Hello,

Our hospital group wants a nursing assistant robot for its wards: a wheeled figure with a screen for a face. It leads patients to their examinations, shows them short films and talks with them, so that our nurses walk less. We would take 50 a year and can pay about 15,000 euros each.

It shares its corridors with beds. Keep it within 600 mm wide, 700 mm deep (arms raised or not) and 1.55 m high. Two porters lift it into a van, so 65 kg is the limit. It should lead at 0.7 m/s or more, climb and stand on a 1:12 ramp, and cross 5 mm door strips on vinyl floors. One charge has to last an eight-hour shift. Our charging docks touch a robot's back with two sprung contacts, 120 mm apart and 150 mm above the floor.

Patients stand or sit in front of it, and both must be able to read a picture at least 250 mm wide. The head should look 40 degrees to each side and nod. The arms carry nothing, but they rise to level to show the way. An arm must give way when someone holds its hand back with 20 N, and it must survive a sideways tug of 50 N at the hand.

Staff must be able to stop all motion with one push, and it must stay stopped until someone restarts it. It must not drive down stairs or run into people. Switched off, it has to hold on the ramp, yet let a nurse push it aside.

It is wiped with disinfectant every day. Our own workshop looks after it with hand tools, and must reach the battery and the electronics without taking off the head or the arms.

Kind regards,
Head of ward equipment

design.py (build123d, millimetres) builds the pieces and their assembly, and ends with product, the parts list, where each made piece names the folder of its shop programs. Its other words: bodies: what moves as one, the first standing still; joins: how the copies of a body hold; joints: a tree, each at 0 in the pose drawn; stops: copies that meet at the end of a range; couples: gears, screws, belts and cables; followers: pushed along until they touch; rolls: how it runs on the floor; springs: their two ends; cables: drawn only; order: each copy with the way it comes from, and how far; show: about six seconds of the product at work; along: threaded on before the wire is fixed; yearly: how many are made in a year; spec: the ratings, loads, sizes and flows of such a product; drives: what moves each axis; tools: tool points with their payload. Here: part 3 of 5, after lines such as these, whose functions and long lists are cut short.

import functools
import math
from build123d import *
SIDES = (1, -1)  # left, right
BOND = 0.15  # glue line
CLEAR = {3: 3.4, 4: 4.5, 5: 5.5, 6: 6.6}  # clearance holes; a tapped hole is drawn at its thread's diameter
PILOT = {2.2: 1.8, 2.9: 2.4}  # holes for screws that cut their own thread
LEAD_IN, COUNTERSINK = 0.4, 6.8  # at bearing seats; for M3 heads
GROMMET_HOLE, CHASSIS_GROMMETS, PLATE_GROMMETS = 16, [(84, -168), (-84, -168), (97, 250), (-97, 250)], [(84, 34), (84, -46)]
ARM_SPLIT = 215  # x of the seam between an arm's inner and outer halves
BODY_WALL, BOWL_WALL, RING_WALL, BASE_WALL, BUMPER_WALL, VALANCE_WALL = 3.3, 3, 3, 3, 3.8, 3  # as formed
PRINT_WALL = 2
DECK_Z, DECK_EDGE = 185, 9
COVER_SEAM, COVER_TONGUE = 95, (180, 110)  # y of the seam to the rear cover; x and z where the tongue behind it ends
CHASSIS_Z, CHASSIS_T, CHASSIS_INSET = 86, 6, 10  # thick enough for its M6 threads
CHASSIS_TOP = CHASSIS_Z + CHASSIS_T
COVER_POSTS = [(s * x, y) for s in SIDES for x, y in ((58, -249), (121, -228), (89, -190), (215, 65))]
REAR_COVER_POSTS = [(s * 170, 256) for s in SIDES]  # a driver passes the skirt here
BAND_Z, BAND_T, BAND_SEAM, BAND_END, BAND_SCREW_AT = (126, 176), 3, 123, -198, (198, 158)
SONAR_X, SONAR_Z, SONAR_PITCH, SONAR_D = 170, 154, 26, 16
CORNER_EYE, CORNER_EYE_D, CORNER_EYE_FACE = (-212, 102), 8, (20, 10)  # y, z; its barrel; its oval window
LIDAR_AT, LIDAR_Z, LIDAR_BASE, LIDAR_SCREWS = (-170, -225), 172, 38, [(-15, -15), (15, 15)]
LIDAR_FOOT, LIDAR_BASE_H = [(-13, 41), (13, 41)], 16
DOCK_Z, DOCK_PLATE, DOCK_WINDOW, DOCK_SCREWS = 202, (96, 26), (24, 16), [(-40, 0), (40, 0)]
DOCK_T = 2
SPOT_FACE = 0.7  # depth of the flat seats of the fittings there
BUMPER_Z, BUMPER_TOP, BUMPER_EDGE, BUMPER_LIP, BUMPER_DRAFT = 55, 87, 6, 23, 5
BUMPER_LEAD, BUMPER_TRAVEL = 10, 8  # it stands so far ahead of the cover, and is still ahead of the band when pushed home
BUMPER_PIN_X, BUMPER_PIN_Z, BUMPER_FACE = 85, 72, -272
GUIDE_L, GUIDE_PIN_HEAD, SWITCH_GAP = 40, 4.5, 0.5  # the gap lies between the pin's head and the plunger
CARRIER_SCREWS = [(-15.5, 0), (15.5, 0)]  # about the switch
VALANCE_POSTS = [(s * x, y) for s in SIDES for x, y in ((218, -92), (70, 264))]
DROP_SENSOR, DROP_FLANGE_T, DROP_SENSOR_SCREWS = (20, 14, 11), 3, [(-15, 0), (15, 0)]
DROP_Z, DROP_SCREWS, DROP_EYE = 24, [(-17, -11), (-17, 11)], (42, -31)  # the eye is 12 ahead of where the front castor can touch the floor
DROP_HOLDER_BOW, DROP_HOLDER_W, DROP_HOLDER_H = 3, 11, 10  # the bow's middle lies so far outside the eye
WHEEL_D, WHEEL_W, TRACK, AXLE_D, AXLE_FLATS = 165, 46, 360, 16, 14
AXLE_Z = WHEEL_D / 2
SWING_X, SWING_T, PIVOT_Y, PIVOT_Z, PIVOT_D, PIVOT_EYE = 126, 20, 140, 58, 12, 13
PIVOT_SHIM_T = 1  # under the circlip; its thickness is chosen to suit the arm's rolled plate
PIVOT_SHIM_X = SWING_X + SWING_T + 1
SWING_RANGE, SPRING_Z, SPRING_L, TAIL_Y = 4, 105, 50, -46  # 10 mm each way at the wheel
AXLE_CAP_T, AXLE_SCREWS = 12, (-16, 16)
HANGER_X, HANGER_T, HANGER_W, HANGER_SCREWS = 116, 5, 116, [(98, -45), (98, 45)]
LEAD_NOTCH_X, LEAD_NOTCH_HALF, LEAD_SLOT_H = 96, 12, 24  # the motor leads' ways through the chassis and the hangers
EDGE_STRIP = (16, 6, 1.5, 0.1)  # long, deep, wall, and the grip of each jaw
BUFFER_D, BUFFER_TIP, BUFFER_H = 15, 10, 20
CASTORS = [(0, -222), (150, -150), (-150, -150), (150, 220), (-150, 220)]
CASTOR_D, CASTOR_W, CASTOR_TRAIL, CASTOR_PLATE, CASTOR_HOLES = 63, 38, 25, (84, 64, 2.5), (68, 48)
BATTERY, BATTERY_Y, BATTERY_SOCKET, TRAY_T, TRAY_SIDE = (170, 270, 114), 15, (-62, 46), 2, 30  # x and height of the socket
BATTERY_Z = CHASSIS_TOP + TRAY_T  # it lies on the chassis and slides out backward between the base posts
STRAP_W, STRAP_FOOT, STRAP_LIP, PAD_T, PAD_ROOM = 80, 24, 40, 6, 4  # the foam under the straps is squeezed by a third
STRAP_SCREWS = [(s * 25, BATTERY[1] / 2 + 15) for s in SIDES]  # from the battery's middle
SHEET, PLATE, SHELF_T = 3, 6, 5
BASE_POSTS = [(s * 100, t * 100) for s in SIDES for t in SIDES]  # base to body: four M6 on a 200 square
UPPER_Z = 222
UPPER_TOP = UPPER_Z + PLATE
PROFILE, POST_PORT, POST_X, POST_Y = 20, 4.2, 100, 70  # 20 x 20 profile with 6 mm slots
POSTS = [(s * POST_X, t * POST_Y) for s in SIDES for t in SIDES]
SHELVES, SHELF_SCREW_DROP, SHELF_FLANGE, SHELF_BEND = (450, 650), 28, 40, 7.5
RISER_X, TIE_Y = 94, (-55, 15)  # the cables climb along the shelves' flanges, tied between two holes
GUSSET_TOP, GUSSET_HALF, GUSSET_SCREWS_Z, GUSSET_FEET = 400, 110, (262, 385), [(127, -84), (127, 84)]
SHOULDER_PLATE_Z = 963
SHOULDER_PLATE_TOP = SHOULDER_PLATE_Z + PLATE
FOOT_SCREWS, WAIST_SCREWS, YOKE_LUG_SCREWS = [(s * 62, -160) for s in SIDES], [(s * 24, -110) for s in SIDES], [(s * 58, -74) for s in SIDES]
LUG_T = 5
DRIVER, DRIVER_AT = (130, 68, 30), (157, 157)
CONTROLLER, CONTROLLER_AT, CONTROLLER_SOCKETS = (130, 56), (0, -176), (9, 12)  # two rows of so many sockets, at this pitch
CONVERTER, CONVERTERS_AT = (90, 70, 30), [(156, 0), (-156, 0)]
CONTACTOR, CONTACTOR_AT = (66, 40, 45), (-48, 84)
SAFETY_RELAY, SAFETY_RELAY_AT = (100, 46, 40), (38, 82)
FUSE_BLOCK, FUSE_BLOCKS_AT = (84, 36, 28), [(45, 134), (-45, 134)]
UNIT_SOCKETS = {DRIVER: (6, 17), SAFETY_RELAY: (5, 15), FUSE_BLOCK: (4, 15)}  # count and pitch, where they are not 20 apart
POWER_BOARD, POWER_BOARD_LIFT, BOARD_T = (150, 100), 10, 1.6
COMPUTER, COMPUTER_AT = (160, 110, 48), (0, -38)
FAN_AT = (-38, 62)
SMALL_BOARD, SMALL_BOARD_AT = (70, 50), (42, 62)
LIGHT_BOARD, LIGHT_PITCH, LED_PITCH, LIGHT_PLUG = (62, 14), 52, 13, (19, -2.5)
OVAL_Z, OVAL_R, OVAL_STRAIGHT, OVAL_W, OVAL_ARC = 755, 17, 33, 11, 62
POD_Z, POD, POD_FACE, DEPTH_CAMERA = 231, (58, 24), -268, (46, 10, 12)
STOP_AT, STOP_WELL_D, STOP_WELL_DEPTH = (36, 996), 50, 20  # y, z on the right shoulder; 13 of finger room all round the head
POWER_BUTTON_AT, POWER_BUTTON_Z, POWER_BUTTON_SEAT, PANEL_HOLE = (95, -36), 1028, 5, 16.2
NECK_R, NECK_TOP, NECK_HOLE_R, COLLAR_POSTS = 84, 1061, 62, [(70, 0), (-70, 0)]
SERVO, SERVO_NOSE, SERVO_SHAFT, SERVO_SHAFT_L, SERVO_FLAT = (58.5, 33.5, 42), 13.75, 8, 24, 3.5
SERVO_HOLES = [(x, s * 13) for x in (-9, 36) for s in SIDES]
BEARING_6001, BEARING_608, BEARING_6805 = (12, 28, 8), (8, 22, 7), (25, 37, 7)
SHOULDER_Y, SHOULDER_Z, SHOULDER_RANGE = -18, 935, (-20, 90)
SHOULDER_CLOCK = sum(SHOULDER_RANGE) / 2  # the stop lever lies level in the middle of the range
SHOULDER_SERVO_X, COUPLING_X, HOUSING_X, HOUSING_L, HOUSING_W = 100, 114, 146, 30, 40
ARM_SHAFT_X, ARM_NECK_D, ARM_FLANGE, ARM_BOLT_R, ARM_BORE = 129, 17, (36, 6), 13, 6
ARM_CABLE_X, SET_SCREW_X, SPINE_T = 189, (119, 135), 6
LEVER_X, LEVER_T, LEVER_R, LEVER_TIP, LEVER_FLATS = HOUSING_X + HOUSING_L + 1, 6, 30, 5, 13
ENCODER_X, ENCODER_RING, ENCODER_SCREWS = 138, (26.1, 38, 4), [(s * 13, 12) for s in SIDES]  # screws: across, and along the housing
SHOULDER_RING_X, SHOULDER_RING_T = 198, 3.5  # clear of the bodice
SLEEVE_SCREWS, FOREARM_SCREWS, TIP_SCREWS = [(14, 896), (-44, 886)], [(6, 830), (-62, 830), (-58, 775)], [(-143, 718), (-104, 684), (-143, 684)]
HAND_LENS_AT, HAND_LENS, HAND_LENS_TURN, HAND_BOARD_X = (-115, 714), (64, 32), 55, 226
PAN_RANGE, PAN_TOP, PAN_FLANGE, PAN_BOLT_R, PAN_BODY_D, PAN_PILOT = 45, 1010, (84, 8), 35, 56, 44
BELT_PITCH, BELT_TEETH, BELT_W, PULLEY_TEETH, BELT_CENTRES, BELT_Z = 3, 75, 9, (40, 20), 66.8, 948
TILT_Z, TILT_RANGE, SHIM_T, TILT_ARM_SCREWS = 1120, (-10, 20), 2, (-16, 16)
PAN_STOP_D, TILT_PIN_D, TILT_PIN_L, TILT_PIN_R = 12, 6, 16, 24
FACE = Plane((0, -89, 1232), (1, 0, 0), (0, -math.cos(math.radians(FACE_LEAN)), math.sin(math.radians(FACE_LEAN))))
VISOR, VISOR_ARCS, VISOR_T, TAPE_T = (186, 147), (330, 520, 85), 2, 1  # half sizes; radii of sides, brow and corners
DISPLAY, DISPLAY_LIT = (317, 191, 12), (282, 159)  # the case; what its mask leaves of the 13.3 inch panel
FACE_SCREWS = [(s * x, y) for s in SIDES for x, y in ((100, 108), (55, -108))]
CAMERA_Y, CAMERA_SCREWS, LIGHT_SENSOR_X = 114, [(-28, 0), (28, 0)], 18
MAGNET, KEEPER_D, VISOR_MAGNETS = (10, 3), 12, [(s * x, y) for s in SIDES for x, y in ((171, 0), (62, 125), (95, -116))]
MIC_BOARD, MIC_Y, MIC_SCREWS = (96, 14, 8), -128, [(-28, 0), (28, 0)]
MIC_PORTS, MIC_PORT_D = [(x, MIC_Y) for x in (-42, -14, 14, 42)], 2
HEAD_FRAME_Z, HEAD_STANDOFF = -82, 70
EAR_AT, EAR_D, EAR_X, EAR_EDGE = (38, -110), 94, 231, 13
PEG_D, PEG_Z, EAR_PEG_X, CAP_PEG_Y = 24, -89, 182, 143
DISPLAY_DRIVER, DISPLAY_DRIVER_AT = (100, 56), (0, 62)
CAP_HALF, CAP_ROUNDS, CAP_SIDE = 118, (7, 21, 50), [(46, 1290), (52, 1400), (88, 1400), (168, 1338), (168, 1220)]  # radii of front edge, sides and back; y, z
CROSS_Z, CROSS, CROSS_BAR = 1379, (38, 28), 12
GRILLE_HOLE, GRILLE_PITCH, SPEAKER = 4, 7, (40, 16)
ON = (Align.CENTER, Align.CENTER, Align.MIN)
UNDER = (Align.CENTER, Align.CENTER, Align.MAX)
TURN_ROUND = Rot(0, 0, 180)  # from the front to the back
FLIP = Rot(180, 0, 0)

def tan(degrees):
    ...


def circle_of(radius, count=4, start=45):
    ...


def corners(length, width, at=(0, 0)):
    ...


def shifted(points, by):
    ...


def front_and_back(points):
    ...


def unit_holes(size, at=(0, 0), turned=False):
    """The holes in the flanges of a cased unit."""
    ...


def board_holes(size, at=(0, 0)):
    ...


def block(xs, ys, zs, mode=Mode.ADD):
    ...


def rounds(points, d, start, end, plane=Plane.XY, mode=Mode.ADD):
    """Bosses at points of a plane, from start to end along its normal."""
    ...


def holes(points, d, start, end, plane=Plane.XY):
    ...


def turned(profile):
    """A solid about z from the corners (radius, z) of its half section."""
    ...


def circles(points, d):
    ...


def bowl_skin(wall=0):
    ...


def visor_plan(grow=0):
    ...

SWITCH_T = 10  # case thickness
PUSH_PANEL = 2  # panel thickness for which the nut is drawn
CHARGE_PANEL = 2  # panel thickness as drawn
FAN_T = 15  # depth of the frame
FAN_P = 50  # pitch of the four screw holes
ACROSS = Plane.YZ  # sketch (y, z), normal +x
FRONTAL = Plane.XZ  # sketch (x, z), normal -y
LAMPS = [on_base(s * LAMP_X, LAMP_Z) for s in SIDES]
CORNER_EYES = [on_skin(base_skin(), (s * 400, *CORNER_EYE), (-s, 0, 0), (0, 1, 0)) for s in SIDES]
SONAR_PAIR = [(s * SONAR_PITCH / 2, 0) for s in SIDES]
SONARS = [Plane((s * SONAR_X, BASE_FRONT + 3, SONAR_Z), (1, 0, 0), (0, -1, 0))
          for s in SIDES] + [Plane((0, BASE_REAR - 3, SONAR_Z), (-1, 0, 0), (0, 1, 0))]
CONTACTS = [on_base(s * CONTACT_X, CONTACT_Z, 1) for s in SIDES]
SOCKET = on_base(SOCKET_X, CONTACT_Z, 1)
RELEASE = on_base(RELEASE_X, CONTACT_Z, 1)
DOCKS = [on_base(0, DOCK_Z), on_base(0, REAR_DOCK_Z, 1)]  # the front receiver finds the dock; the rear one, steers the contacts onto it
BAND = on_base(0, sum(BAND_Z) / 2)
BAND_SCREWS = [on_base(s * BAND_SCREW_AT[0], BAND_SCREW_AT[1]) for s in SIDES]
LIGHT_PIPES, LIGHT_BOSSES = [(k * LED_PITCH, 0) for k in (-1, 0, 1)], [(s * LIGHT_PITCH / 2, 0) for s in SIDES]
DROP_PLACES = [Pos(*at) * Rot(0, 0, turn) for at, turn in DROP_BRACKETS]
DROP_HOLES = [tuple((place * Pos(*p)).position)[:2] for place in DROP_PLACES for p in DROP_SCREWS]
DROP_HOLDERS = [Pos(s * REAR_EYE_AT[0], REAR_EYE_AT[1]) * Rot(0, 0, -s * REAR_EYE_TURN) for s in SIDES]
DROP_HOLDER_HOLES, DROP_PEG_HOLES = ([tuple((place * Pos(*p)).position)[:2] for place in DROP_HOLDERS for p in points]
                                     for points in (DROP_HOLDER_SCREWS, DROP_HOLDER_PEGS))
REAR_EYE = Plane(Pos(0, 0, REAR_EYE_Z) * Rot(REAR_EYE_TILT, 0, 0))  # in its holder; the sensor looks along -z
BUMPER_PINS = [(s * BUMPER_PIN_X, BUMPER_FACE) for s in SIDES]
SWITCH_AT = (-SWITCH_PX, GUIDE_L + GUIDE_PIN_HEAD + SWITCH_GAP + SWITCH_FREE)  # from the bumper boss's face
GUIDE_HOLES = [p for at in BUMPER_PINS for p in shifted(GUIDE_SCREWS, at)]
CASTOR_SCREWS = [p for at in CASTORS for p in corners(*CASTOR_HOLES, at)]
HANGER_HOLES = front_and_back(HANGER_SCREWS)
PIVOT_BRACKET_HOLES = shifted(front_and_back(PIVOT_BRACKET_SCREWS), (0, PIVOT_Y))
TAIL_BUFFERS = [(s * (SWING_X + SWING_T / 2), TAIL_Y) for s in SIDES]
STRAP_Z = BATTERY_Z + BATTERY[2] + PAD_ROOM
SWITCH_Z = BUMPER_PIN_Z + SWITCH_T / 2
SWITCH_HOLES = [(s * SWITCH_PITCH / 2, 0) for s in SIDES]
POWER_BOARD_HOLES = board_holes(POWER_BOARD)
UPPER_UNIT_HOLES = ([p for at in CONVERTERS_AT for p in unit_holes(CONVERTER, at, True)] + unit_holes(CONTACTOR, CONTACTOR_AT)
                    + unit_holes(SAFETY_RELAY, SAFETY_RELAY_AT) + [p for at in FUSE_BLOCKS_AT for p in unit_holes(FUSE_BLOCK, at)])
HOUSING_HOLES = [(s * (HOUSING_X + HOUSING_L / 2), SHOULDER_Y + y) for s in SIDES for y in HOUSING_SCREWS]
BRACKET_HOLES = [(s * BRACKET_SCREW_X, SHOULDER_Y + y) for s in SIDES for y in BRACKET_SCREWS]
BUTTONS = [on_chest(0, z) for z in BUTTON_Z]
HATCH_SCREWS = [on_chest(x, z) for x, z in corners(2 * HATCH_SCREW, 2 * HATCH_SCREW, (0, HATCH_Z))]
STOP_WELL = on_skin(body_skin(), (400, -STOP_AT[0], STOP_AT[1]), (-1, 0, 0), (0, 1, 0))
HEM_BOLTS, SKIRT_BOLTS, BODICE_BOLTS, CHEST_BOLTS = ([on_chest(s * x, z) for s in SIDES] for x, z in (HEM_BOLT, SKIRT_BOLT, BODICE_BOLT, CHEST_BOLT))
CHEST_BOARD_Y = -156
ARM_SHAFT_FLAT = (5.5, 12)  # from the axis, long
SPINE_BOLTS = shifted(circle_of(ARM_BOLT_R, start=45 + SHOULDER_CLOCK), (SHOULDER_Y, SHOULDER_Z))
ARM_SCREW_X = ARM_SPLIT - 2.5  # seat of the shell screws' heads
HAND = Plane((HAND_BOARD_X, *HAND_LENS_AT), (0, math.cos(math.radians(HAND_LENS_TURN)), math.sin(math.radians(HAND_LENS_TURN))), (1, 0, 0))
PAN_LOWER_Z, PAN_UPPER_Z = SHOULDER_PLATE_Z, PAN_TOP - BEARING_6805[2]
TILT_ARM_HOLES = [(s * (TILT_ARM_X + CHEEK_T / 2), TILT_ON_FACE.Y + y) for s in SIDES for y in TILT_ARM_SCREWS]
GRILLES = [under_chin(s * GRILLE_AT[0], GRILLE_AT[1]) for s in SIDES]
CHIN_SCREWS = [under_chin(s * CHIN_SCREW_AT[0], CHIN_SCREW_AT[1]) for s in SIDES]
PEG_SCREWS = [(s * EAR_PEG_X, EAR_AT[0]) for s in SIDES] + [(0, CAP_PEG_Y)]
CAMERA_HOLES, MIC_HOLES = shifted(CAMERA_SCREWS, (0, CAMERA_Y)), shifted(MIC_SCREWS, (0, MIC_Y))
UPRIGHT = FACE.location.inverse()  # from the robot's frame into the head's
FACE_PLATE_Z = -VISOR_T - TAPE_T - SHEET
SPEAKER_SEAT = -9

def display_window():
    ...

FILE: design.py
def make_face_plate():  # bonded behind the ring with an elastic glue; the visor lies on it
    with BuildPart() as plate:
        with BuildSketch():
            add(visor_plan(4))
            display_window()
            circles([(0, CAMERA_Y)], 12)
            circles([(LIGHT_SENSOR_X, CAMERA_Y)], 4)
            circles(MIC_PORTS, MIC_PORT_D + 1)
            circles(VISOR_MAGNETS, MAGNET[0] + 2 * BOND)
        extrude(amount=SHEET)
        with Locations(*[(x, y, SHEET) for x, y in FACE_SCREWS + CAMERA_HOLES + MIC_HOLES]):
            CounterSinkHole(CLEAR[3] / 2, COUNTERSINK / 2, counter_sink_angle=90)
    return plate.part


def visor_sheet(thickness, shrink, cut_outs=()):
    with BuildPart() as sheet:
        with BuildSketch():
            add(visor_plan(-shrink))
            display_window()
            circles([(0, CAMERA_Y)], 12)
            circles([(LIGHT_SENSOR_X, CAMERA_Y)], 3)
            circles(MIC_PORTS, MIC_PORT_D)
            for points, d in cut_outs:
                circles(points, d)
        extrude(amount=thickness)
    return sheet.part


def make_visor():  # six magnets hold it; a suction cup lifts it off the face screws
    return visor_sheet(VISOR_T, 0)


def make_visor_tape():  # sticky only toward the face plate: it cushions the visor and seals the microphones' ports
    return visor_sheet(TAPE_T, 1, [(VISOR_MAGNETS, KEEPER_D + 2), (FACE_SCREWS + CAMERA_HOLES + MIC_HOLES, COUNTERSINK + 1)])


def make_head_frame():
    half = [(66, -118), (82, -70), (150, 0), (190, 24), (190, 52), (112, 118), (40, 118), (12, 151)]
    with BuildPart() as frame:
        with BuildSketch() as outline:
            Polygon(*half, *[(-x, y) for x, y in half[::-1]], align=None)
            fillet(outline.vertices(), 8)
            with Locations((0, -18)):  # cable way
                RectangleRounded(70, 76, 10, mode=Mode.SUBTRACT)
            circles([(s * 104, 40) for s in SIDES], 76)
            circles(PEG_SCREWS + TILT_ARM_HOLES, CLEAR[4])
            circles(FACE_SCREWS + board_holes(DISPLAY_DRIVER, DISPLAY_DRIVER_AT), 3)
        extrude(amount=SHEET)
    return frame.part


def peg(plane, at, start, end, screw):
    """A peg through the bowl, with a flat and an insert for the head frame; start is its inner end."""
    with BuildPart() as solid:
        rounds([at], PEG_D - 2 * BOND, start, end, plane)
        block((screw[0] - 14, screw[0] + 14), (screw[1] - 14, screw[1] + 14), (HEAD_FRAME_Z, 0), Mode.SUBTRACT)
        holes([screw], 5, HEAD_FRAME_Z - 9, HEAD_FRAME_Z)
    return solid.part


def ear_form(wall):
    with BuildPart() as form:
        rounds([EAR_AT], EAR_D - 2 * wall, 170, EAR_X - wall, ACROSS)
        fillet(form.edges().group_by(Axis.X)[-1], EAR_EDGE - wall)
    return form.part


@functools.cache
def make_left_ear():
    with BuildPart() as ear:
        add(ear_form(0))
        add(ear_form(PRINT_WALL + 0.5), mode=Mode.SUBTRACT)
        add(bowl_skin(-BOND), mode=Mode.SUBTRACT)
        add(peg(ACROSS, (EAR_AT[0], PEG_Z), EAR_PEG_X - 8, EAR_X - 1, PEG_SCREWS[0]))
    return ear.part


def make_right_ear():
    return mirror(make_left_ear(), Plane.YZ)


CAP_LEAN = math.degrees(math.atan2(CAP_SIDE[1][0] - CAP_SIDE[0][0], CAP_SIDE[1][1] - CAP_SIDE[0][1]))
CAP_FRONT = Plane(Pos(0, CAP_SIDE[0][0] + (CROSS_Z - CAP_SIDE[0][1]) * tan(CAP_LEAN), CROSS_Z) * Rot(90 - CAP_LEAN, 0, 0))


def cap_form(wall):
    edge, flank, back = (r - wall for r in CAP_ROUNDS)
    with BuildPart() as form:
        with BuildSketch(ACROSS) as side:
            Polygon(*CAP_SIDE[::-1], align=None)
            if wall:
                offset(amount=-wall, kind=Kind.INTERSECTION)
            fillet(side.vertices().sort_by(Axis.Y)[2:].sort_by(Axis.X)[1:], back)
        extrude(amount=CAP_HALF - wall, both=True)
        front, under = (form.faces().sort_by(axis)[0].edges() for axis in (Axis.Y, Axis.Z))
        fillet([e for flat in form.faces().filter_by(Axis.X) for e in flat.edges() if e not in front + under], flank)
        fillet(form.faces().sort_by(Axis.Y)[0].edges().sort_by(Axis.Z)[1:], edge)
    return form.part


def cross_plan(grow=0):
    with BuildSketch() as plan:
        Rectangle(CROSS[0] + 2 * grow, CROSS_BAR + 2 * grow)
        Rectangle(CROSS_BAR + 2 * grow, CROSS[1] + 2 * grow)
    return plan.sketch


def make_cap():
    with BuildPart() as cap:
        add(UPRIGHT * cap_form(0))
        add(UPRIGHT * cap_form(PRINT_WALL), mode=Mode.SUBTRACT)
        extrude(UPRIGHT * CAP_FRONT.location * cross_plan(BOND), 5, both=True, mode=Mode.SUBTRACT)
        add(bowl_skin(-BOND), mode=Mode.SUBTRACT)
        with BuildPart():
            add(peg(FRONTAL, (0, PEG_Z), -CAP_PEG_Y + 8, -260, PEG_SCREWS[2]))
            holes([(0, PEG_Z)], PEG_D - 6, -260, -CAP_PEG_Y - 18, FRONTAL)
            with BuildPart(mode=Mode.SUBTRACT):
                block((-20, 20), (170, 300), (-120, -60))
                add(UPRIGHT * cap_form(1), mode=Mode.SUBTRACT)
        holes([(0, 180)], 5, PEG_Z - 20, PEG_Z)  # lets the powder out of the peg
    return cap.part


def make_cap_cross():
    with BuildPart() as cross:
        extrude(cross_plan(), SHEET)
    return cross.part


@functools.cache
def make_left_speaker_holder():
    grille, screw = GRILLES[0], CHIN_SCREWS[0]
    with BuildPart() as holder:
        rounds([(0, 0)], SPEAKER[0] + 5, SPEAKER_SEAT - 5, 0, grille)
        rounds([(0, 0)], 9, -14, 0, screw)
        toward = grille.to_local_coords(screw.origin)
        with BuildSketch(grille):  # a web joins ring and boss
            SlotCenterPoint((toward.X / 2, toward.Y / 2), (toward.X, toward.Y), 8)
        extrude(amount=-12)
        add(bowl_skin(BOWL_WALL + BOND), mode=Mode.INTERSECT)
        holes([(0, 0)], SPEAKER[0] - 4, SPEAKER_SEAT, 0, grille)
        holes([(0, 0)], SPEAKER[0] + 2 * BOND, SPEAKER_SEAT - 6, SPEAKER_SEAT, grille)
        holes([(0, 0)], PILOT[2.9], -12, 0, screw)
    return holder.part


def make_right_speaker_holder():
    return mirror(make_left_speaker_holder(), Plane.YZ)


# ---------------------------------------------------------------- circuit boards


def make_power_board():
    with BuildPart() as board:
        with BuildSketch():
            Rectangle(*POWER_BOARD)
            circles(POWER_BOARD_HOLES, 3.2)
        extrude(amount=BOARD_T)
    return board.part


def make_light_board():
    with BuildPart() as board:
        with BuildSketch():
            Rectangle(*LIGHT_BOARD)
            circles(LIGHT_BOSSES, 2.7)
        extrude(amount=BOARD_T)
    return board.part


# ---------------------------------------------------------------- standard parts

SOCKET_KEY = {3: 2, 4: 2.5, 5: 3, 6: 4}
BUTTON_HEAD = {3: (5.7, 1.65), 4: (7.6, 2.2), 5: (9.5, 2.75), 6: (10.5, 3.3)}
CAP_HEAD = {4: 7, 5: 8.5, 6: 10}
PAN_SCREW_HEAD = {2.2: (4.2, 1.8), 2.9: (5.5, 2.4)}


@functools.cache
def make_screw(name):
    """A screw by its standard's name, such as "ISO7380 M4x10"; it bears on z = 0."""
    kind, size = name.split()
    d, length = (float(v) for v in size.lstrip("M").split("x"))
    r = d / 2
    tip = [(0, -length), (r - 0.12 * d, -length), (r, 0.12 * d - length)]
    if kind == "ISO7380":
        across, high = BUTTON_HEAD[d]
        head = [(r, 0), (across / 2, 0), (across / 2, 0.15 * high), (0.45 * across, 0.4 * high), (0.33 * across, 0.8 * high), (0.23 * across, high),
                (0, high)]
    elif kind == "ISO4762":
        high = d
        head = [(r, 0), (CAP_HEAD[d] / 2, 0), (CAP_HEAD[d] / 2, 0.9 * d), (0.45 * CAP_HEAD[d], d), (0, d)]
    elif kind == "ISO10642":
        high = 0
        head = [(r, -0.62 * d), (1.12 * d, 0), (0, 0)]
    elif kind == "ISO4026":
        high = 0
        head = [(r, 0), (0, 0)]
    else:
        across, high = PAN_SCREW_HEAD[d]
        tip = [(0, -length), (0.1 * d, -length), (r, 0.8 * d - length)]
        head = [(r, 0), (across / 2, 0), (across / 2, 0.58 * high), (0.33 * across, high), (0, high)]
    with BuildPart() as screw:
        add(turned(tip + head))
        with BuildSketch(Plane.XY.offset(high)):
            if kind == "TAPPING":
                Rectangle(0.9 * d, 0.25 * d)
                Rectangle(0.25 * d, 0.9 * d)
            else:
                RegularPolygon(SOCKET_KEY[d] / 2 * (0.8 if kind == "ISO4026" else 1), 6, major_radius=False)
        extrude(amount=-0.35 * d, mode=Mode.SUBTRACT)
    return screw.part


@functools.cache
def make_tube(bore, outside, start, end):
    with BuildPart() as tube:
        rounds([(0, 0)], outside, start, end)
        holes([(0, 0)], bore, start, end)
    return tube.part


def make_grommet():  # pushed in from above; the plate begins at z = 0
    r = GROMMET_HOLE / 2
    return turned([(r - 2.5, -3), (r - 0.5, -3), (r + 0.8, 0), (r, 0), (r, PLATE), (r + 2.5, PLATE), (r + 1, PLATE + 2.5), (r - 2.5, PLATE + 2.5)])


def make_edge_strip():  # clipped onto the chassis where a motor lead passes; the edge lies at x = 0
    long, deep, wall, grip = EDGE_STRIP
    with BuildPart() as strip:
        block((-deep, wall), (-long / 2, long / 2), (-wall, CHASSIS_T + wall))
        fillet(strip.edges().filter_by(Axis.Y).group_by(Axis.X)[-1], wall)
        block((-deep, 0), (-long / 2, long / 2), (grip, CHASSIS_T - grip), Mode.SUBTRACT)
    return strip.part


def make_hexagon_nut(d, flats, high):
    with BuildPart() as nut:
        with BuildSketch():
            RegularPolygon(flats / 2, 6, major_radius=False)
            Circle(d / 2, mode=Mode.SUBTRACT)
        extrude(amount=high)
    return nut.part


def make_lock_nut():  # ISO 7040 M6
    with BuildPart() as nut:
        add(make_hexagon_nut(6, 10, 5.2))
        add(turned([(3, 5.2), (4.7, 5.2), (4.7, 6.3), (4, 7), (3, 7)]))
    return nut.part


def make_cable_tie():  # drawn through two holes of a shelf's flange and round the cables outside it
    inside, outside, length = POST_X - PROFILE / 2 - SHELF_T, RISER_X + 3, TIE_Y[1] - TIE_Y[0]
    with BuildPart() as tie:
        with BuildSketch():
            with Locations(((inside + outside) / 2, sum(TIE_Y) / 2)):
                RectangleRounded(outside - inside + 2.6, length + 1.3, 2.3)
                RectangleRounded(outside - inside, length - 1.3, 1, mode=Mode.SUBTRACT)
        extrude(amount=2.4, both=True)
        with Locations((outside + 2.8, sum(TIE_Y) / 2)):
            Box(5.6, 8, 7.9)  # head
    return tie.part


STUD, STANDOFF_THREAD = 6, 10


@functools.cache
def make_standoff(d, length):
    """Hexagon standoff on z = 0, with a stud below and a thread above."""
    with BuildPart() as standoff:
        with BuildSketch():
            RegularPolygon({3: 5.5, 4: 7}[d] / 2, 6, major_radius=False)
        extrude(amount=length)
        rounds([(0, 0)], d, -STUD, 0)
        holes([(0, 0)], d, length - min(STANDOFF_THREAD, length - 2), length)
    return standoff.part


def make_inner_ring(size):
    bore, outside, wide = size
    return make_tube(bore, bore + 0.32 * (outside - bore), 0, wide)


def make_outer_ring(size):
    bore, outside, wide = size
    seal, rim = bore / 2 + 0.16 * (outside - bore) + 0.25, outside / 2 - 0.12 * (outside - bore)
    return turned([(seal, 0.3), (rim, 0.3), (rim, 0), (outside / 2, 0), (outside / 2, wide), (rim, wide), (rim, wide - 0.3), (seal, wide - 0.3)])


def make_circlip(groove, thickness, back, lug_height):
    inner = groove / 2
    with BuildPart() as ring:
        with BuildSketch():
            with Locations((0, 0.2 * back)):
                Circle(inner + 0.8 * back)
            with Locations((0, -0.6 * inner)):
                Rectangle(10, inner + lug_height, align=(Align.CENTER, Align.MAX))
            Circle(inner + lug_height, mode=Mode.INTERSECT)
            Circle(inner, mode=Mode.SUBTRACT)
            Rectangle(3.3, inner + 2 * lug_height, align=(Align.CENTER, Align.MAX), mode=Mode.SUBTRACT)
        extrude(amount=thickness)
    return ring.part


def make_bush():  # flanged plain bush 12 x 14 s7 x 9
    return turned([(6, -8), (6.6, -8), (7.02, -7.2), (7.02, 0), (10, 0), (10, 1), (6, 1)])


def make_buffer():
    with BuildPart() as buffer:
        Cone(BUFFER_D / 2, BUFFER_TIP / 2, BUFFER_H, align=ON)
        fillet(buffer.edges().group_by(Axis.Z)[-1], 1)
        rounds([(0, 0)], 4, -STUD, 0)
    return buffer.part


def make_guide_pin():  # shoulder screw 6 x 40, M5
    top = GUIDE_L + GUIDE_PIN_HEAD
    return turned([(0, -9.5), (2, -9.5), (2.5, -9), (2.5, -2.4), (1.93, -2.4), (1.93, 0), (3, 0), (3, GUIDE_L), (5, GUIDE_L), (5, top), (0, top)])


@functools.cache
def make_disc(d, thickness):
    with BuildPart() as disc:
        Cylinder(d / 2, thickness, align=ON)
    return disc.part


def make_dowel():  # m6
    r = TILT_PIN_D / 2 + 0.004
    return turned([(0, 0), (r - 0.6, 0), (r, 0.6), (r, TILT_PIN_L - 0.6), (r - 0.6, TILT_PIN_L), (0, TILT_PIN_L)])


def make_slot_nut():  # its shoulders bear under the slot's lips at z = 0
    with BuildPart() as nut:
        with BuildSketch(ACROSS):
            Polygon((-2.6, -3.6), (2.6, -3.6), (5, -1.2), (5, 0), (2.9, 0), (2.9, 1), (-2.9, 1), (-2.9, 0), (-5, 0), (-5, -1.2), align=None)
        extrude(amount=5, both=True)
        holes([(0, 0)], 5, -4, 1)
    return nut.part


# ---------------------------------------------------------------- bought units


def make_hub_stator():  # z outward from the wheel's middle; the axle's flats face x
    end = SWING_X - TRACK / 2 - 2
    with BuildPart() as stator:
        rounds([(0, 0)], AXLE_D, end, 16)
        for s in SIDES:
            block((s * AXLE_FLATS / 2, s * AXLE_D), (-AXLE_D, AXLE_D), (end, end + SWING_T + 2), Mode.SUBTRACT)
        rounds([(0, 0)], 106, -3, 14)
        holes([(0, 0)], 7, end, -20)  # the lead leaves through the axle
    return stator.part


def make_hub_brake():  # on the axle, inside the hub: springs close it on the rotor's inner cheek, and its coil opens it
    return make_tube(AXLE_D, 90, -14, -3)


def make_hub_rotor():
    w = WHEEL_W / 2
    return turned([(8.1, -w - 3), (20, -w - 3), (24, -w + 2), (58, -w + 2), (62, -w), (62, w), (58, w - 2), (30, w - 2), (24, w), (0, w),
                   (0, 16.2), (8.1, 16.2), (8.1, 14.3), (53.5, 14.3), (53.5, -14.3), (8.1, -14.3)])


def make_hub_tyre():
    with BuildPart() as tyre:
        Cylinder(WHEEL_D / 2, WHEEL_W)
        fillet(tyre.edges().filter_by(GeomType.CIRCLE), 12)
        Hole(62)
    return tyre.part


CASTOR_AXLE = (0, -CASTOR_TRAIL, CASTOR_D / 2 - CHASSIS_Z)

def make_castor_plate():  # its top is z = 0
    length, width, thick = CASTOR_PLATE
    with BuildPart() as plate:
        with BuildSketch():
            RectangleRounded(length, width, 6)
            circles(corners(*CASTOR_HOLES), CLEAR[6])
        extrude(amount=-thick)
        add(turned([(0, -thick), (20, -thick), (22, -7), (5, -7), (5, -15.2), (8, -15.2), (8, -17), (0, -17)]))  # upper race, king pin
    return plate.part


def make_castor_fork():
    half, (_, y, z) = CASTOR_W / 2 + 1, CASTOR_AXLE
    with BuildPart() as fork:
        with BuildSketch(ACROSS):
            Polygon((-22, -12), (y - 8, z), (y + 7, z - 4), (20, -22), (20, -12), align=None)
            with Locations((y, z)):
                Circle(8)
        extrude(amount=half + 2.5, both=True)
        block((-half, half), (-60, 60), (-CHASSIS_Z, -15), Mode.SUBTRACT)
        rounds([(0, 0)], 46, -12, -7.1)  # lower race
        holes([(0, 0)], 10.2, -15, -7)
        rounds([(y, z)], 8, -half - 4, half + 8, ACROSS)
        for s, high in ((1, 5), (-1, 2.5)):  # nut and head of the axle bolt
            with BuildSketch(ACROSS.offset(s * (half + 2.5))):
                with Locations((y, z)):
                    RegularPolygon(6.5, 6, major_radius=False)
            extrude(amount=s * high)
    return fork.part


def make_castor_wheel():
    r, w = CASTOR_D / 2, CASTOR_W / 2
    with BuildPart() as wheel:
        with BuildSketch(Plane.XZ) as section:
            Polygon((4.1, -w - 0.8), (9, -w - 0.8), (9, 3 - w), (21, 3 - w), (22, -w), (r, -w), (r, w), (22, w), (21, w - 3), (9, w - 3),
                    (9, w + 0.8), (4.1, w + 0.8), align=None)
            fillet(section.vertices().group_by(Axis.X)[-1], 5)
        revolve(axis=Axis.Z)
    return wheel.part


def make_battery():
    with BuildPart() as battery:
        Box(*BATTERY, align=ON)
        fillet(battery.edges().filter_by(Axis.Z), 6)
        with Locations((BATTERY_SOCKET[0], BATTERY[1] / 2, BATTERY_SOCKET[1])):
            Box(28, 28, 20)  # keyed power socket
    return battery.part


@functools.cache
def make_unit(size):
    """A cased unit on two flanges, with cooling fins and a row of sockets toward -y."""
    length, width, height = size
    count, pitch = UNIT_SOCKETS.get(size, ((length - 26) // 20, 20))
    with BuildPart() as unit:
        with BuildSketch():
            RectangleRounded(length, width, 3)
            circles(unit_holes(size), CLEAR[4])
        extrude(amount=2)
        Box(length - 24, width, height, align=ON)
        with Locations((0, 0, height)):
            with GridLocations(8, 0, (length - 30) // 8, 1):
                Box(4, width, 6, align=UNDER, mode=Mode.SUBTRACT)
        with Locations((0, -width / 2, 11)):
            with GridLocations(pitch, 0, count, 1):
                Box(min(14, pitch - 3), 14, 9, mode=Mode.SUBTRACT)
    return unit.part


def make_contactor():
    length, width, height = CONTACTOR
    with BuildPart() as contactor:
        with BuildSketch():
            RectangleRounded(length, width, 3)
            circles(unit_holes(CONTACTOR), CLEAR[4])
        extrude(amount=2)
        Cylinder(width / 2 - 1, height, align=ON)
        rounds([(-9, 0), (9, 0)], 6, height, height + 9)
    return contactor.part


MODULE_TOP = 5 + BOARD_T


@functools.cache
def make_module(size, aerials=False, sockets=None):
    """A bought board on four spacers, with its chips and a row of keyed sockets toward -y; or two rows, of so many sockets at such a pitch."""
    length, width = size
    count, pitch = sockets or ((length - 22) // 15, 15)
    with BuildPart() as module:
        block((-length / 2, length / 2), (-width / 2, width / 2), (MODULE_TOP - BOARD_T, MODULE_TOP))
        rounds(board_holes(size), 6, 0, MODULE_TOP)
        holes(board_holes(size), CLEAR[3], 0, MODULE_TOP)
        with Locations((0, 4, MODULE_TOP)):
            Box(14, 14, 2, align=ON)
            with GridLocations(36, 0, 2, 1):
                Box(8, 6, 1.5, align=ON)
        with Locations(*[(0, s * (4 - width / 2), MODULE_TOP) for s in (SIDES if sockets else (1,))]):
            with GridLocations(pitch, 0, count, 1):
                Box(pitch - 3, 6, 7, align=ON)
        if aerials:
            rounds([(s * 16, width / 2 - 6) for s in SIDES], 9, MODULE_TOP, 110)
    return module.part


def make_lidar():
    with BuildPart() as lidar:
        Box(LIDAR_BASE, LIDAR_BASE, LIDAR_BASE_H, align=ON)
        fillet(lidar.edges().filter_by(Axis.Z), 3)
        Cylinder(17.5, 34, align=ON)
        fillet(lidar.edges().group_by(Axis.Z)[-1], 3)
        holes(LIDAR_SCREWS, CLEAR[3], 0, LIDAR_BASE_H)
    return lidar.part


def make_sonar():  # the transducers' faces are z = 0
    with BuildPart() as sonar:
        rounds(SONAR_PAIR, SONAR_D, -13, 0)
        holes(SONAR_PAIR, SONAR_D - 4, -1, 0)
        block((-22.5, 22.5), (-10, 10), (-14.6, -13))
        block((-6, 6), (-9, -3), (-21, -14.6))
    return sonar.part


def make_corner_sensor():
    with BuildPart() as sensor:
        with BuildSketch():
            SlotOverall(*CORNER_EYE_FACE)
        extrude(amount=1)
        rounds([(0, 0)], CORNER_EYE_D, -14, 0)
    return sensor.part


def make_drop_sensor():
    with BuildPart() as sensor:
        with BuildSketch():
            SlotOverall(38, 12)
            circles(DROP_SENSOR_SCREWS, CLEAR[3])
        extrude(amount=DROP_FLANGE_T)
        Box(*DROP_SENSOR, align=ON)
    return sensor.part


def make_dock_sensor():
    with BuildPart() as sensor:
        block((-46, 46), (-7, 7), (-6, 0))
        block((-16, 16), (-9, 9), (-14, 0))
        holes(DOCK_SCREWS, 3, -6, 0)
    return sensor.part


def make_depth_camera():
    with BuildPart() as camera:
        with BuildSketch():
            SlotOverall(*DEPTH_CAMERA[:2])
        extrude(amount=-DEPTH_CAMERA[2])
        holes([(-14, 0), (0, 0), (14, 0)], 5, -0.5, 0)
    return camera.part


def make_servo_case():  # the output leaves the face z = 0
    length, width, depth = SERVO
    with BuildPart() as case:
        block((-SERVO_NOSE, length - SERVO_NOSE), (-width / 2, width / 2), (-depth, 0))
        chamfer(case.edges().filter_by(Axis.Z), 1.5)
        holes([(0, 0)], SERVO_SHAFT + 0.1, -12, 0)
        holes([(0, 0)], 20.2, -12, -4)
        holes(SERVO_HOLES, 3, -8, 0)
        block((length - SERVO_NOSE - 5, length), (-11, 11), (-26, -20), Mode.SUBTRACT)  # bus in and out
    return case.part


def make_servo_output():
    with BuildPart() as output:
        rounds([(0, 0)], 20, -11.9, -4.1)
        rounds([(0, 0)], SERVO_SHAFT, -5, SERVO_SHAFT_L)
        block((SERVO_FLAT, 6), (-6, 6), (5, SERVO_SHAFT_L), Mode.SUBTRACT)
    return output.part


COUPLING_L = HOUSING_X - 3 - COUPLING_X


def make_coupling():
    step = ARM_SHAFT_X - COUPLING_X - 1
    with BuildPart() as coupling:
        add(turned([(4.01, 0), (13, 0), (13, 12), (11, 12), (11, 15), (13, 15), (13, COUPLING_L), (6.02, COUPLING_L), (6.02, step),
                    (4.01, step)]))
        holes([(0, x - COUPLING_X) for x in SET_SCREW_X], 4, 0, 14, ACROSS)
    return coupling.part


def make_encoder_head():  # placed like the housing, under which it is screwed; it reads the ring on the coupling's output hub
    under = HOUSING_W / 2
    with BuildPart() as head:
        block((under, under + 5), (-18, 18), (ENCODER_X - HOUSING_X - 3, 18))
        block((under + 5, under + 11), (-6, 6), (-6, 4))  # keyed socket
        holes(ENCODER_SCREWS, CLEAR[3], under, under + 5, ACROSS)
    return head.part


PITCH_R = [teeth * BELT_PITCH / (2 * math.pi) for teeth in PULLEY_TEETH]
BELT_LAND, BELT_BACK, PULLEY_FACE, PULLEY_HUB = 0.38, 0.8, 10.3, 8
PULLEY_SET_Z = -PULLEY_FACE / 2 - 1.2 - PULLEY_HUB / 2


def make_pulley(teeth, bore):  # the belt runs in z = 0, the hub lies below
    r, face = teeth * BELT_PITCH / (2 * math.pi) - BELT_LAND, PULLEY_FACE / 2
    with BuildPart() as pulley:
        with BuildSketch():
            Circle(r)
            with PolarLocations(r, teeth):
                SlotOverall(2.6, 2.1, mode=Mode.SUBTRACT)
        extrude(amount=face, both=True)
        for s in SIDES:
            rounds([(0, 0)], 2 * r + 4.6, s * face, s * (face + 1.2))
        rounds([(0, 0)], bore + 12, PULLEY_SET_Z - PULLEY_HUB / 2, -face - 1.2)
        holes([(0, 0)], bore + 0.02, -20, 20)
        holes([(0, PULLEY_SET_Z)], 4, 0, 20, ACROSS)
    return pulley.part


def make_belt():  # round the large pulley at the origin and the small one along +y; its teeth are left off
    with BuildPart() as belt:
        with BuildSketch():
            for rise, mode in ((BELT_BACK, Mode.ADD), (-BELT_LAND, Mode.SUBTRACT)):
                large, small = (r + rise for r in PITCH_R)
                sine = (large - small) / BELT_CENTRES
                cosine = math.sqrt(1 - sine**2)
                a, b = (large * cosine, large * sine), (small * cosine, BELT_CENTRES + small * sine)
                with BuildLine():
                    Line(a, b)
                    ThreePointArc(b, (0, BELT_CENTRES + small), (-b[0], b[1]))
                    Line((-b[0], b[1]), (-a[0], a[1]))
                    ThreePointArc((-a[0], a[1]), (0, -large), a)
                make_face(mode=mode)
        extrude(amount=BELT_W / 2, both=True)
    return belt.part


def make_display_case():  # the cover glass is z = 0
    with BuildPart() as case:
        with BuildSketch():
            RectangleRounded(*DISPLAY[:2], 8)
        extrude(amount=-DISPLAY[2])
        for x, y in FACE_SCREWS:  # ears
            block((x - 8, x + 8), (0.8 * y, 1.07 * y), (FACE_PLATE_Z - SHEET, FACE_PLATE_Z))
        holes(FACE_SCREWS, CLEAR[3], -DISPLAY[2], 0)
        Box(DISPLAY_LIT[0] + 2.4, DISPLAY_LIT[1] + 2.4, 3, align=UNDER, mode=Mode.SUBTRACT)  # room round the panel
        block((-20, 20), (-10, 10), (-DISPLAY[2] - 5, -DISPLAY[2]))
    return case.part


def make_display_panel():
    with BuildPart() as panel:
        Box(*DISPLAY_LIT, 3, align=UNDER)
    return panel.part


def make_face_camera():
    with BuildPart() as camera:
        block((-33, 33), (-8, 8), (-12, 0))
        rounds([(0, 0)], 11.4, 0, -FACE_PLATE_Z - 0.3)
        holes([(0, 0)], 6, -FACE_PLATE_Z - 1.3, -FACE_PLATE_Z)
        holes(CAMERA_SCREWS, 3, -8, 0)
    return camera.part


def make_microphone_array():  # its gasket, z = 0, lies on the face plate, with a port over each microphone
    length, width, deep = MIC_BOARD
    with BuildPart() as array:
        Box(length, width, deep, align=UNDER)
        holes(shifted(MIC_PORTS, (0, -MIC_Y)), MIC_PORT_D, -2, 0)
        holes(MIC_SCREWS, 3, -deep, 0)
    return array.part


def make_speaker():  # its back is a closed can
    r, deep = SPEAKER[0] / 2, SPEAKER[1]
    return turned([(0, -4), (6, -4), (r - 3, 0), (r, 0), (r, -3), (r - 1, -3), (r - 1, 2 - deep), (r - 3, -deep), (0, -deep)])


# ---------------------------------------------------------------- where each copy stands; of a pair, the left or front one is first

HERE, FRONT_AND_BACK = [Pos()], [Pos(), TURN_ROUND]
ORIGIN = [(0, 0)]
TO_X = Rot(0, 90, 0)  # lays z along x


def on(places, z=0, points=ORIGIN, turn=Rot()):
    """At points of each place or plane, z above it."""
    return [(place.location if isinstance(place, Plane) else place) * Pos(x, y, z) * turn for place in places for x, y in points]


def level(z, points, turn=Rot()):
    return on(HERE, z, points, turn)


def outward(x, y, z, x_dir=(0, 0, -1)):
    """Left and right, with z pointing away from the middle."""
    return on([Plane((s * x, y, z), x_dir, (s, 0, 0)) for s in SIDES])


def set_screws(places, z, tip, length=6):
    """Along x of each place, with the tip so far from the axis."""
    return on(places, z, [(tip + length, 0)], TO_X)


def bearings(name, places):
    return {f"{name} outer ring": places, f"{name} inner ring": places}


SWING_MIDDLES = [(s * (SWING_X + SWING_T / 2), 0) for s in SIDES]
PIVOTS = outward(0, PIVOT_Y, PIVOT_Z)
BATTERY_ENDS = [Pos(0, BATTERY_Y) * turn for turn in FRONT_AND_BACK[::-1]]
DRIVER_PLACE = level(CHASSIS_TOP, [DRIVER_AT], TURN_ROUND)
HUBS = outward(TRACK / 2, 0, AXLE_Z)
AXLE_CAPS = level(AXLE_Z - AXLE_FLATS / 2, SWING_MIDDLES)
CASTOR_PLACES = level(CHASSIS_Z, CASTORS)
GUIDES = level(0, BUMPER_PINS)
GUIDE_PINS = on([Plane((x, y, BUMPER_PIN_Z), z_dir=(0, 1, 0)) for x, y in BUMPER_PINS])
CARRIERS = on(GUIDES, SWITCH_Z, [SWITCH_AT])
SWITCHES = on(CARRIERS, turn=FLIP)
DROP_SENSORS = [place * Pos(DROP_EYE[0], s * DROP_EYE[1], DROP_Z + SHEET) for s, place in zip(SIDES, DROP_PLACES)]
REAR_DROP_SENSORS = [place * REAR_EYE.location for place in DROP_HOLDERS]
CONVERTERS = [Pos(x, y, UPPER_TOP) * Rot(0, 0, math.copysign(90, -x)) for x, y in CONVERTERS_AT]
SHELF_PLACES = [Pos(0, 0, z) for z in SHELVES]
SHELF_BOLTS = [place for z in SHELVES for t in SIDES for place in outward(POST_X + PROFILE / 2, t * POST_Y, z - SHELF_SCREW_DROP)]
FUSE_BLOCKS, SAFETY_RELAY_PLACE = level(UPPER_TOP, FUSE_BLOCKS_AT, TURN_ROUND), level(UPPER_TOP, [SAFETY_RELAY_AT])
GUSSET_SLOTS = [place for k in (0, 1) for y in SIDES for z in GUSSET_SCREWS_Z for place in [outward(POST_X + PROFILE / 2, y * POST_Y, z)[k]]]
BASE_LIGHTS = on(LAMPS, -8 - BOARD_T)
CHEST_LIGHTS = on([Plane((s * OVAL_R, CHEST_BOARD_Y, OVAL_Z), (0, 0, 1), (0, -1, 0)) for s in SIDES], -BOARD_T)
HAND_LIGHTS = outward(HAND_BOARD_X, *HAND_LENS_AT, HAND.x_dir)
HATCH_PLACES = [TURN_ROUND * plane.location for plane in HATCH_SCREWS]
SKIRT_PLACES, BODICE_PLACES = ([TURN_ROUND * plane.location for plane in planes] for planes in (HEM_BOLTS + SKIRT_BOLTS, BODICE_BOLTS + CHEST_BOLTS))
STOP = on([TURN_ROUND * STOP_WELL.location], -STOP_WELL_DEPTH)
POWER_BUTTON = level(POWER_BUTTON_Z, [POWER_BUTTON_AT])
SHOULDERS = outward(0, SHOULDER_Y, SHOULDER_Z)
ARM_AXES = outward(0, SHOULDER_Y, SHOULDER_Z, (0, math.sin(math.radians(SHOULDER_CLOCK)), -math.cos(math.radians(SHOULDER_CLOCK))))
PAN_PULLEY, SERVO_PULLEY = level(BELT_Z, ORIGIN), level(BELT_Z, [(0, BELT_CENTRES)], FLIP)
CHEEKS, TILT_FLATS = (outward(0, 0, TILT_Z, way) for way in ((0, 0, -1), -FACE.z_dir))
TILT_AXIS = outward(0, 0, TILT_Z, FACE.z_dir)[:1]
HEAD = [FACE.location]
HEAD_FRAME_TOP = HEAD_FRAME_Z + SHEET


def on_head(planes):
    return [FACE.location * plane.location for plane in planes]


def on_arms(x, points, turn=Rot()):
    return [place * turn for k in (0, 1) for y, z in points for place in [outward(x, y, z)[k]]]


PLACES = {
    "Chassis grommet": level(CHASSIS_Z, CHASSIS_GROMMETS),
    "Edge strip": on(FRONT_AND_BACK, CHASSIS_Z, [(LEAD_NOTCH_X, 0)]),
    "Hanger": FRONT_AND_BACK,
    "Hanger screw": level(CHASSIS_TOP + HANGER_T, HANGER_HOLES),
    "Pivot bracket": [Pos(0, PIVOT_Y) * turn for turn in FRONT_AND_BACK],
    "Pivot bracket screw": level(CHASSIS_Z - HANGER_T, PIVOT_BRACKET_HOLES, FLIP),
    "Pivot pin": on(PIVOTS, HANGER_X + HANGER_T),
    "Pivot screw": on(PIVOTS, HANGER_X, turn=FLIP),
    "Pivot bush": [place for pivot in PIVOTS for place in on([pivot], SWING_X, turn=FLIP) + on([pivot], SWING_X + SWING_T)],
    "Pivot shim": on(PIVOTS, PIVOT_SHIM_X),
    "Pivot circlip": on(PIVOTS, PIVOT_SHIM_X + PIVOT_SHIM_T + 0.15),
    "Swing arm": level(0, shifted(SWING_MIDDLES, (-SWING_T / 2, 0))),
    "Axle cap": AXLE_CAPS,
    "Axle screw": on(AXLE_CAPS, -AXLE_CAP_T, [(0, y) for y in AXLE_SCREWS], FLIP),
    "Hub stator": HUBS, "Hub brake": HUBS, "Hub rotor": HUBS, "Hub tyre": HUBS,
    "Wheel spring": level(SPRING_Z, SWING_MIDDLES),
    "Arm buffer": level(SPRING_Z, SWING_MIDDLES),
    "Hanger buffer": level(SPRING_Z + SPRING_L, SWING_MIDDLES, FLIP),
    "Tail buffer": level(CHASSIS_TOP, TAIL_BUFFERS),
    "Castor plate": CASTOR_PLACES, "Castor fork": CASTOR_PLACES,
    "Castor wheel": [place * Pos(CASTOR_AXLE) * TO_X for place in CASTOR_PLACES],
    "Castor screw": level(CHASSIS_Z - CASTOR_PLATE[2], CASTOR_SCREWS, FLIP),
    "Battery tray": level(0, [(0, BATTERY_Y)]),
    "Battery": level(BATTERY_Z, [(0, BATTERY_Y)]),
    "Battery strap": BATTERY_ENDS,
    "Battery pad": on(BATTERY_ENDS, STRAP_Z, [(0, (BATTERY[1] - STRAP_LIP) / 2 - 3)]),
    "Strap screw": on(BATTERY_ENDS, BATTERY_Z + TRAY_T, STRAP_SCREWS),
    "Wheel driver": DRIVER_PLACE,
    "Driver screw": level(CHASSIS_TOP + 2, unit_holes(DRIVER, DRIVER_AT)),
    "Chassis controller": level(CHASSIS_TOP, [CONTROLLER_AT]),
    "Controller screw": level(CHASSIS_TOP + MODULE_TOP, board_holes(CONTROLLER, CONTROLLER_AT)),
    "Lidar bracket": level(0, [LIDAR_AT]),
    "Lidar bracket screw": level(CHASSIS_TOP + SHEET, shifted(LIDAR_FOOT, LIDAR_AT)),
    "Lidar": level(LIDAR_Z, [LIDAR_AT]),
    "Lidar screw": level(LIDAR_Z + LIDAR_BASE_H, shifted(LIDAR_SCREWS, LIDAR_AT)),
    "Left drop bracket": DROP_PLACES[:1], "Right drop bracket": DROP_PLACES[1:],
    "Drop bracket screw": level(CHASSIS_Z - SHEET, DROP_HOLES, FLIP),
    "Drop sensor": DROP_SENSORS + REAR_DROP_SENSORS,
    "Drop sensor screw": on(DROP_SENSORS, DROP_FLANGE_T, DROP_SENSOR_SCREWS),
    "Drop holder": DROP_HOLDERS,
    "Drop holder screw": level(CHASSIS_Z - DROP_HOLDER_H, DROP_HOLDER_HOLES, FLIP),
    "Rear sensor screw": on(REAR_DROP_SENSORS, 0, DROP_SENSOR_SCREWS, FLIP),
    "Bumper": level(0, [(0, -BUMPER_LEAD)]),
    "Bumper boss": level(0, [(0, -BUMPER_LEAD)]),
    "Bumper insert": GUIDE_PINS, "Guide pin": GUIDE_PINS, "Bumper spring": GUIDE_PINS,
    "Bumper guide": GUIDES,
    "Guide screw": level(CHASSIS_Z - 6, GUIDE_HOLES, FLIP),
    "Bumper switch": SWITCHES, "Switch plunger": SWITCHES, "Switch terminals": SWITCHES,
    "Switch carrier": CARRIERS,
    "Carrier screw": on(CARRIERS, 0, CARRIER_SCREWS, FLIP),
    "Switch screw": on(CARRIERS, -SWITCH_T, SWITCH_HOLES, FLIP),
    "Valance standoff": level(CHASSIS_Z, VALANCE_POSTS, FLIP),
    "Valance screw": level(BUMPER_Z, VALANCE_POSTS, FLIP),
    "Cover standoff": level(CHASSIS_TOP, COVER_POSTS + REAR_COVER_POSTS),
    "Cover tongue": [Pos(0, COVER_SEAM) * turn for turn in FRONT_AND_BACK],
    "Rear cover screw": level(DECK_Z, REAR_COVER_POSTS),
    "Cover screw": level(DECK_Z, COVER_POSTS),
    "Base post": level(CHASSIS_TOP, BASE_POSTS),
    "Base post screw": level(CHASSIS_Z, BASE_POSTS, FLIP),
    "Sonar": on(SONARS),
    "Corner sensor": on(CORNER_EYES),
    "Base lens": on(LAMPS),
    "Base light board": BASE_LIGHTS,
    "Base light screw": on(BASE_LIGHTS, 0, LIGHT_BOSSES, FLIP),
    "Band panel": on([BAND]),
    "Band screw": on(BAND_SCREWS, BAND_T / 2),
    "Dock plate": on(DOCKS[:1]), "Dock window": on(DOCKS[:1]),
    "Dock sensor": on(DOCKS, -BASE_WALL),
    "Dock screw": on(DOCKS[:1], DOCK_T, DOCK_SCREWS) + on(DOCKS[1:], -SPOT_FACE, DOCK_SCREWS),
    "Release button": on([RELEASE], -SPOT_FACE), "Release button cap": on([RELEASE], -SPOT_FACE),
    "Release button nut": on([RELEASE], PUSH_PANEL - BASE_WALL),
    "Charge contact": on(CONTACTS, -SPOT_FACE),
    "Contact washer": on(CONTACTS, -BASE_WALL, turn=FLIP),
    "Contact nut": on(CONTACTS, -BASE_WALL - 1.6, turn=FLIP),
    "Contact lock nut": on(CONTACTS, -BASE_WALL - 6.8, turn=FLIP),
    "Charge socket": on([SOCKET], -SPOT_FACE), "Socket contacts": on([SOCKET], -SPOT_FACE),
    "Socket nut": on([SOCKET], CHARGE_PANEL - BASE_WALL),

    "Deck screw": level(UPPER_TOP, BASE_POSTS),
    "Frame post": level(UPPER_TOP, POSTS),
    "Post foot screw": level(UPPER_Z, POSTS, FLIP),
    "Post head screw": level(SHOULDER_PLATE_TOP, POSTS),
    "Plate grommet": level(SHOULDER_PLATE_Z, PLATE_GROMMETS),
    "Power board standoff": level(UPPER_TOP, POWER_BOARD_HOLES),
    "Power board": level(UPPER_TOP + POWER_BOARD_LIFT, ORIGIN),
    "Power board screw": level(UPPER_TOP + POWER_BOARD_LIFT + BOARD_T, POWER_BOARD_HOLES),
    "Converter": CONVERTERS,
    "Contactor": level(UPPER_TOP, [CONTACTOR_AT]),
    "Safety relay": SAFETY_RELAY_PLACE,
    "Fuse block": FUSE_BLOCKS,
    "Unit screw": level(UPPER_TOP + 2, UPPER_UNIT_HOLES),
    "Gusset": FRONT_AND_BACK,
    "Gusset nut": on(GUSSET_SLOTS, -1.8),
    "Gusset screw": on(GUSSET_SLOTS, SHEET),
    "Gusset foot screw": level(UPPER_TOP + SHEET, front_and_back(GUSSET_FEET)),
    "Shelf": SHELF_PLACES,
    "Shelf screw": SHELF_BOLTS,
    "Cable tie": [place * turn for place in on(SHELF_PLACES, -SHELF_SCREW_DROP) for turn in FRONT_AND_BACK],
    "Computer": on(SHELF_PLACES, 0, [COMPUTER_AT]),
    "Computer screw": on(SHELF_PLACES, 2, unit_holes(COMPUTER, COMPUTER_AT)),
    **{name: on(SHELF_PLACES, 0, [FAN_AT]) for name in ("Fan", "Fan rotor", "Fan leads")},
    "Fan screw": on(SHELF_PLACES, FAN_T, corners(FAN_P, FAN_P, FAN_AT)),
    "Wireless module": level(SHELVES[0], [SMALL_BOARD_AT]),
    "Audio board": level(SHELVES[1], [SMALL_BOARD_AT]),
    "Module screw": on(SHELF_PLACES, MODULE_TOP, board_holes(SMALL_BOARD, SMALL_BOARD_AT)),

    "Rear skirt": [TURN_ROUND], "Rear bodice": [TURN_ROUND], "Hatch": [TURN_ROUND], "Hatch frame": [TURN_ROUND], "Stop well": [TURN_ROUND],
    "Hem lug": FRONT_AND_BACK, "Waist lug": FRONT_AND_BACK, "Chest lug": FRONT_AND_BACK,
    "Lower tongue": FRONT_AND_BACK, "Upper tongue": FRONT_AND_BACK, "Bodice tongue": FRONT_AND_BACK,
    "Skirt insert": on(SKIRT_PLACES, -BODY_WALL - BOND), "Skirt screw": SKIRT_PLACES,
    "Bodice insert": on(BODICE_PLACES, -BODY_WALL - BOND), "Bodice screw": BODICE_PLACES,
    "Hem screw": on(FRONT_AND_BACK, UPPER_TOP + LUG_T, FOOT_SCREWS),
    "Waist screw": on(FRONT_AND_BACK, SHELVES[1] + LUG_T, WAIST_SCREWS),
    "Chest screw": on(FRONT_AND_BACK, SHOULDER_PLATE_TOP + LUG_T, YOKE_LUG_SCREWS),
    "Hatch insert": on(HATCH_PLACES, -BODY_WALL - BOND),
    "Hatch screw": HATCH_PLACES,
    "Depth camera": on([Plane((0, POD_FACE, POD_Z), (1, 0, 0), (0, -1, 0))]),
    "Chest button": on(BUTTONS),
    "Chest light board": CHEST_LIGHTS,
    "Chest light screw": on(CHEST_LIGHTS, 0, LIGHT_BOSSES, FLIP),
    "Stop button": STOP, "Stop button head": STOP, "Stop button nut": STOP, "Stop button contacts": STOP,
    "Power button": POWER_BUTTON, "Power button cap": POWER_BUTTON,
    "Power button nut": on(POWER_BUTTON, PUSH_PANEL - POWER_BUTTON_SEAT),
    "Collar standoff": level(SHOULDER_PLATE_TOP, COLLAR_POSTS),
    "Collar screw": level(NECK_TOP, COLLAR_POSTS),

    "Servo bracket": [Pos(s * SHOULDER_SERVO_X, SHOULDER_Y, 0) * turn for s, turn in zip(SIDES, FRONT_AND_BACK)],
    "Servo bracket screw": level(SHOULDER_PLATE_Z - SHEET, BRACKET_HOLES, FLIP),
    "Shoulder servo": on(SHOULDERS, SHOULDER_SERVO_X),
    "Shoulder servo output": on(ARM_AXES, SHOULDER_SERVO_X),
    "Shoulder servo screw": on(SHOULDERS, SHOULDER_SERVO_X + SHEET, SERVO_HOLES),
    "Slip coupling": on(ARM_AXES, COUPLING_X),
    "Servo set screw": set_screws(ARM_AXES, SET_SCREW_X[0], SERVO_FLAT),
    "Shaft set screw": set_screws(ARM_AXES, SET_SCREW_X[1], ARM_SHAFT_FLAT[0]),
    "Shoulder housing": on(SHOULDERS, HOUSING_X),
    "Housing screw": level(SHOULDER_PLATE_TOP, HOUSING_HOLES),
    **bearings("Shoulder bearing", [place for axis in SHOULDERS for place in on([axis], HOUSING_X + BEARING_6001[2],
                                                                                turn=FLIP) + on([axis], HOUSING_X + HOUSING_L - BEARING_6001[2])]),
    "Arm shaft": on(ARM_AXES, ARM_SHAFT_X),
    "Arm circlip": on(ARM_AXES, HOUSING_X - 0.05, turn=FLIP),
    "Encoder ring": on(ARM_AXES, ENCODER_X),
    "Encoder head": on(SHOULDERS, HOUSING_X),
    "Encoder screw": [place for axis in SHOULDERS for y, z in ENCODER_SCREWS for place in on([axis], HOUSING_X + z, [(HOUSING_W / 2 + 5, y)], TO_X)],
    "Shoulder shim": on(ARM_AXES, HOUSING_X + HOUSING_L),
    "Stop lever": on(ARM_AXES, LEVER_X),
    "Lead sleeve": on(ARM_AXES, ARM_CABLE_X, [(ARM_BORE / 2 + 0.5, 0)], TO_X),
    "Spine sleeve": on(SHOULDERS, ARM_SPLIT),
    "Shoulder ring": on(SHOULDERS, SHOULDER_RING_X),
    "Arm spine": on([ACROSS.offset(ARM_SPLIT), ACROSS.offset(-ARM_SPLIT - SPINE_T)]),
    "Spine screw": on_arms(ARM_SPLIT + SPINE_T, SPINE_BOLTS),
    "Arm screw": on_arms(ARM_SCREW_X, SLEEVE_SCREWS + FOREARM_SCREWS + TIP_SCREWS, FLIP),
    "Hand light board": HAND_LIGHTS,
    "Hand light screw": on(HAND_LIGHTS, 0, LIGHT_BOSSES, FLIP),

    "Pan housing": level(SHOULDER_PLATE_Z, ORIGIN),
    "Pan housing screw": level(SHOULDER_PLATE_Z, circle_of(PAN_BOLT_R), FLIP),
    **bearings("Pan bearing", level(PAN_LOWER_Z + BEARING_6805[2], ORIGIN, FLIP) + level(PAN_UPPER_Z, ORIGIN)),
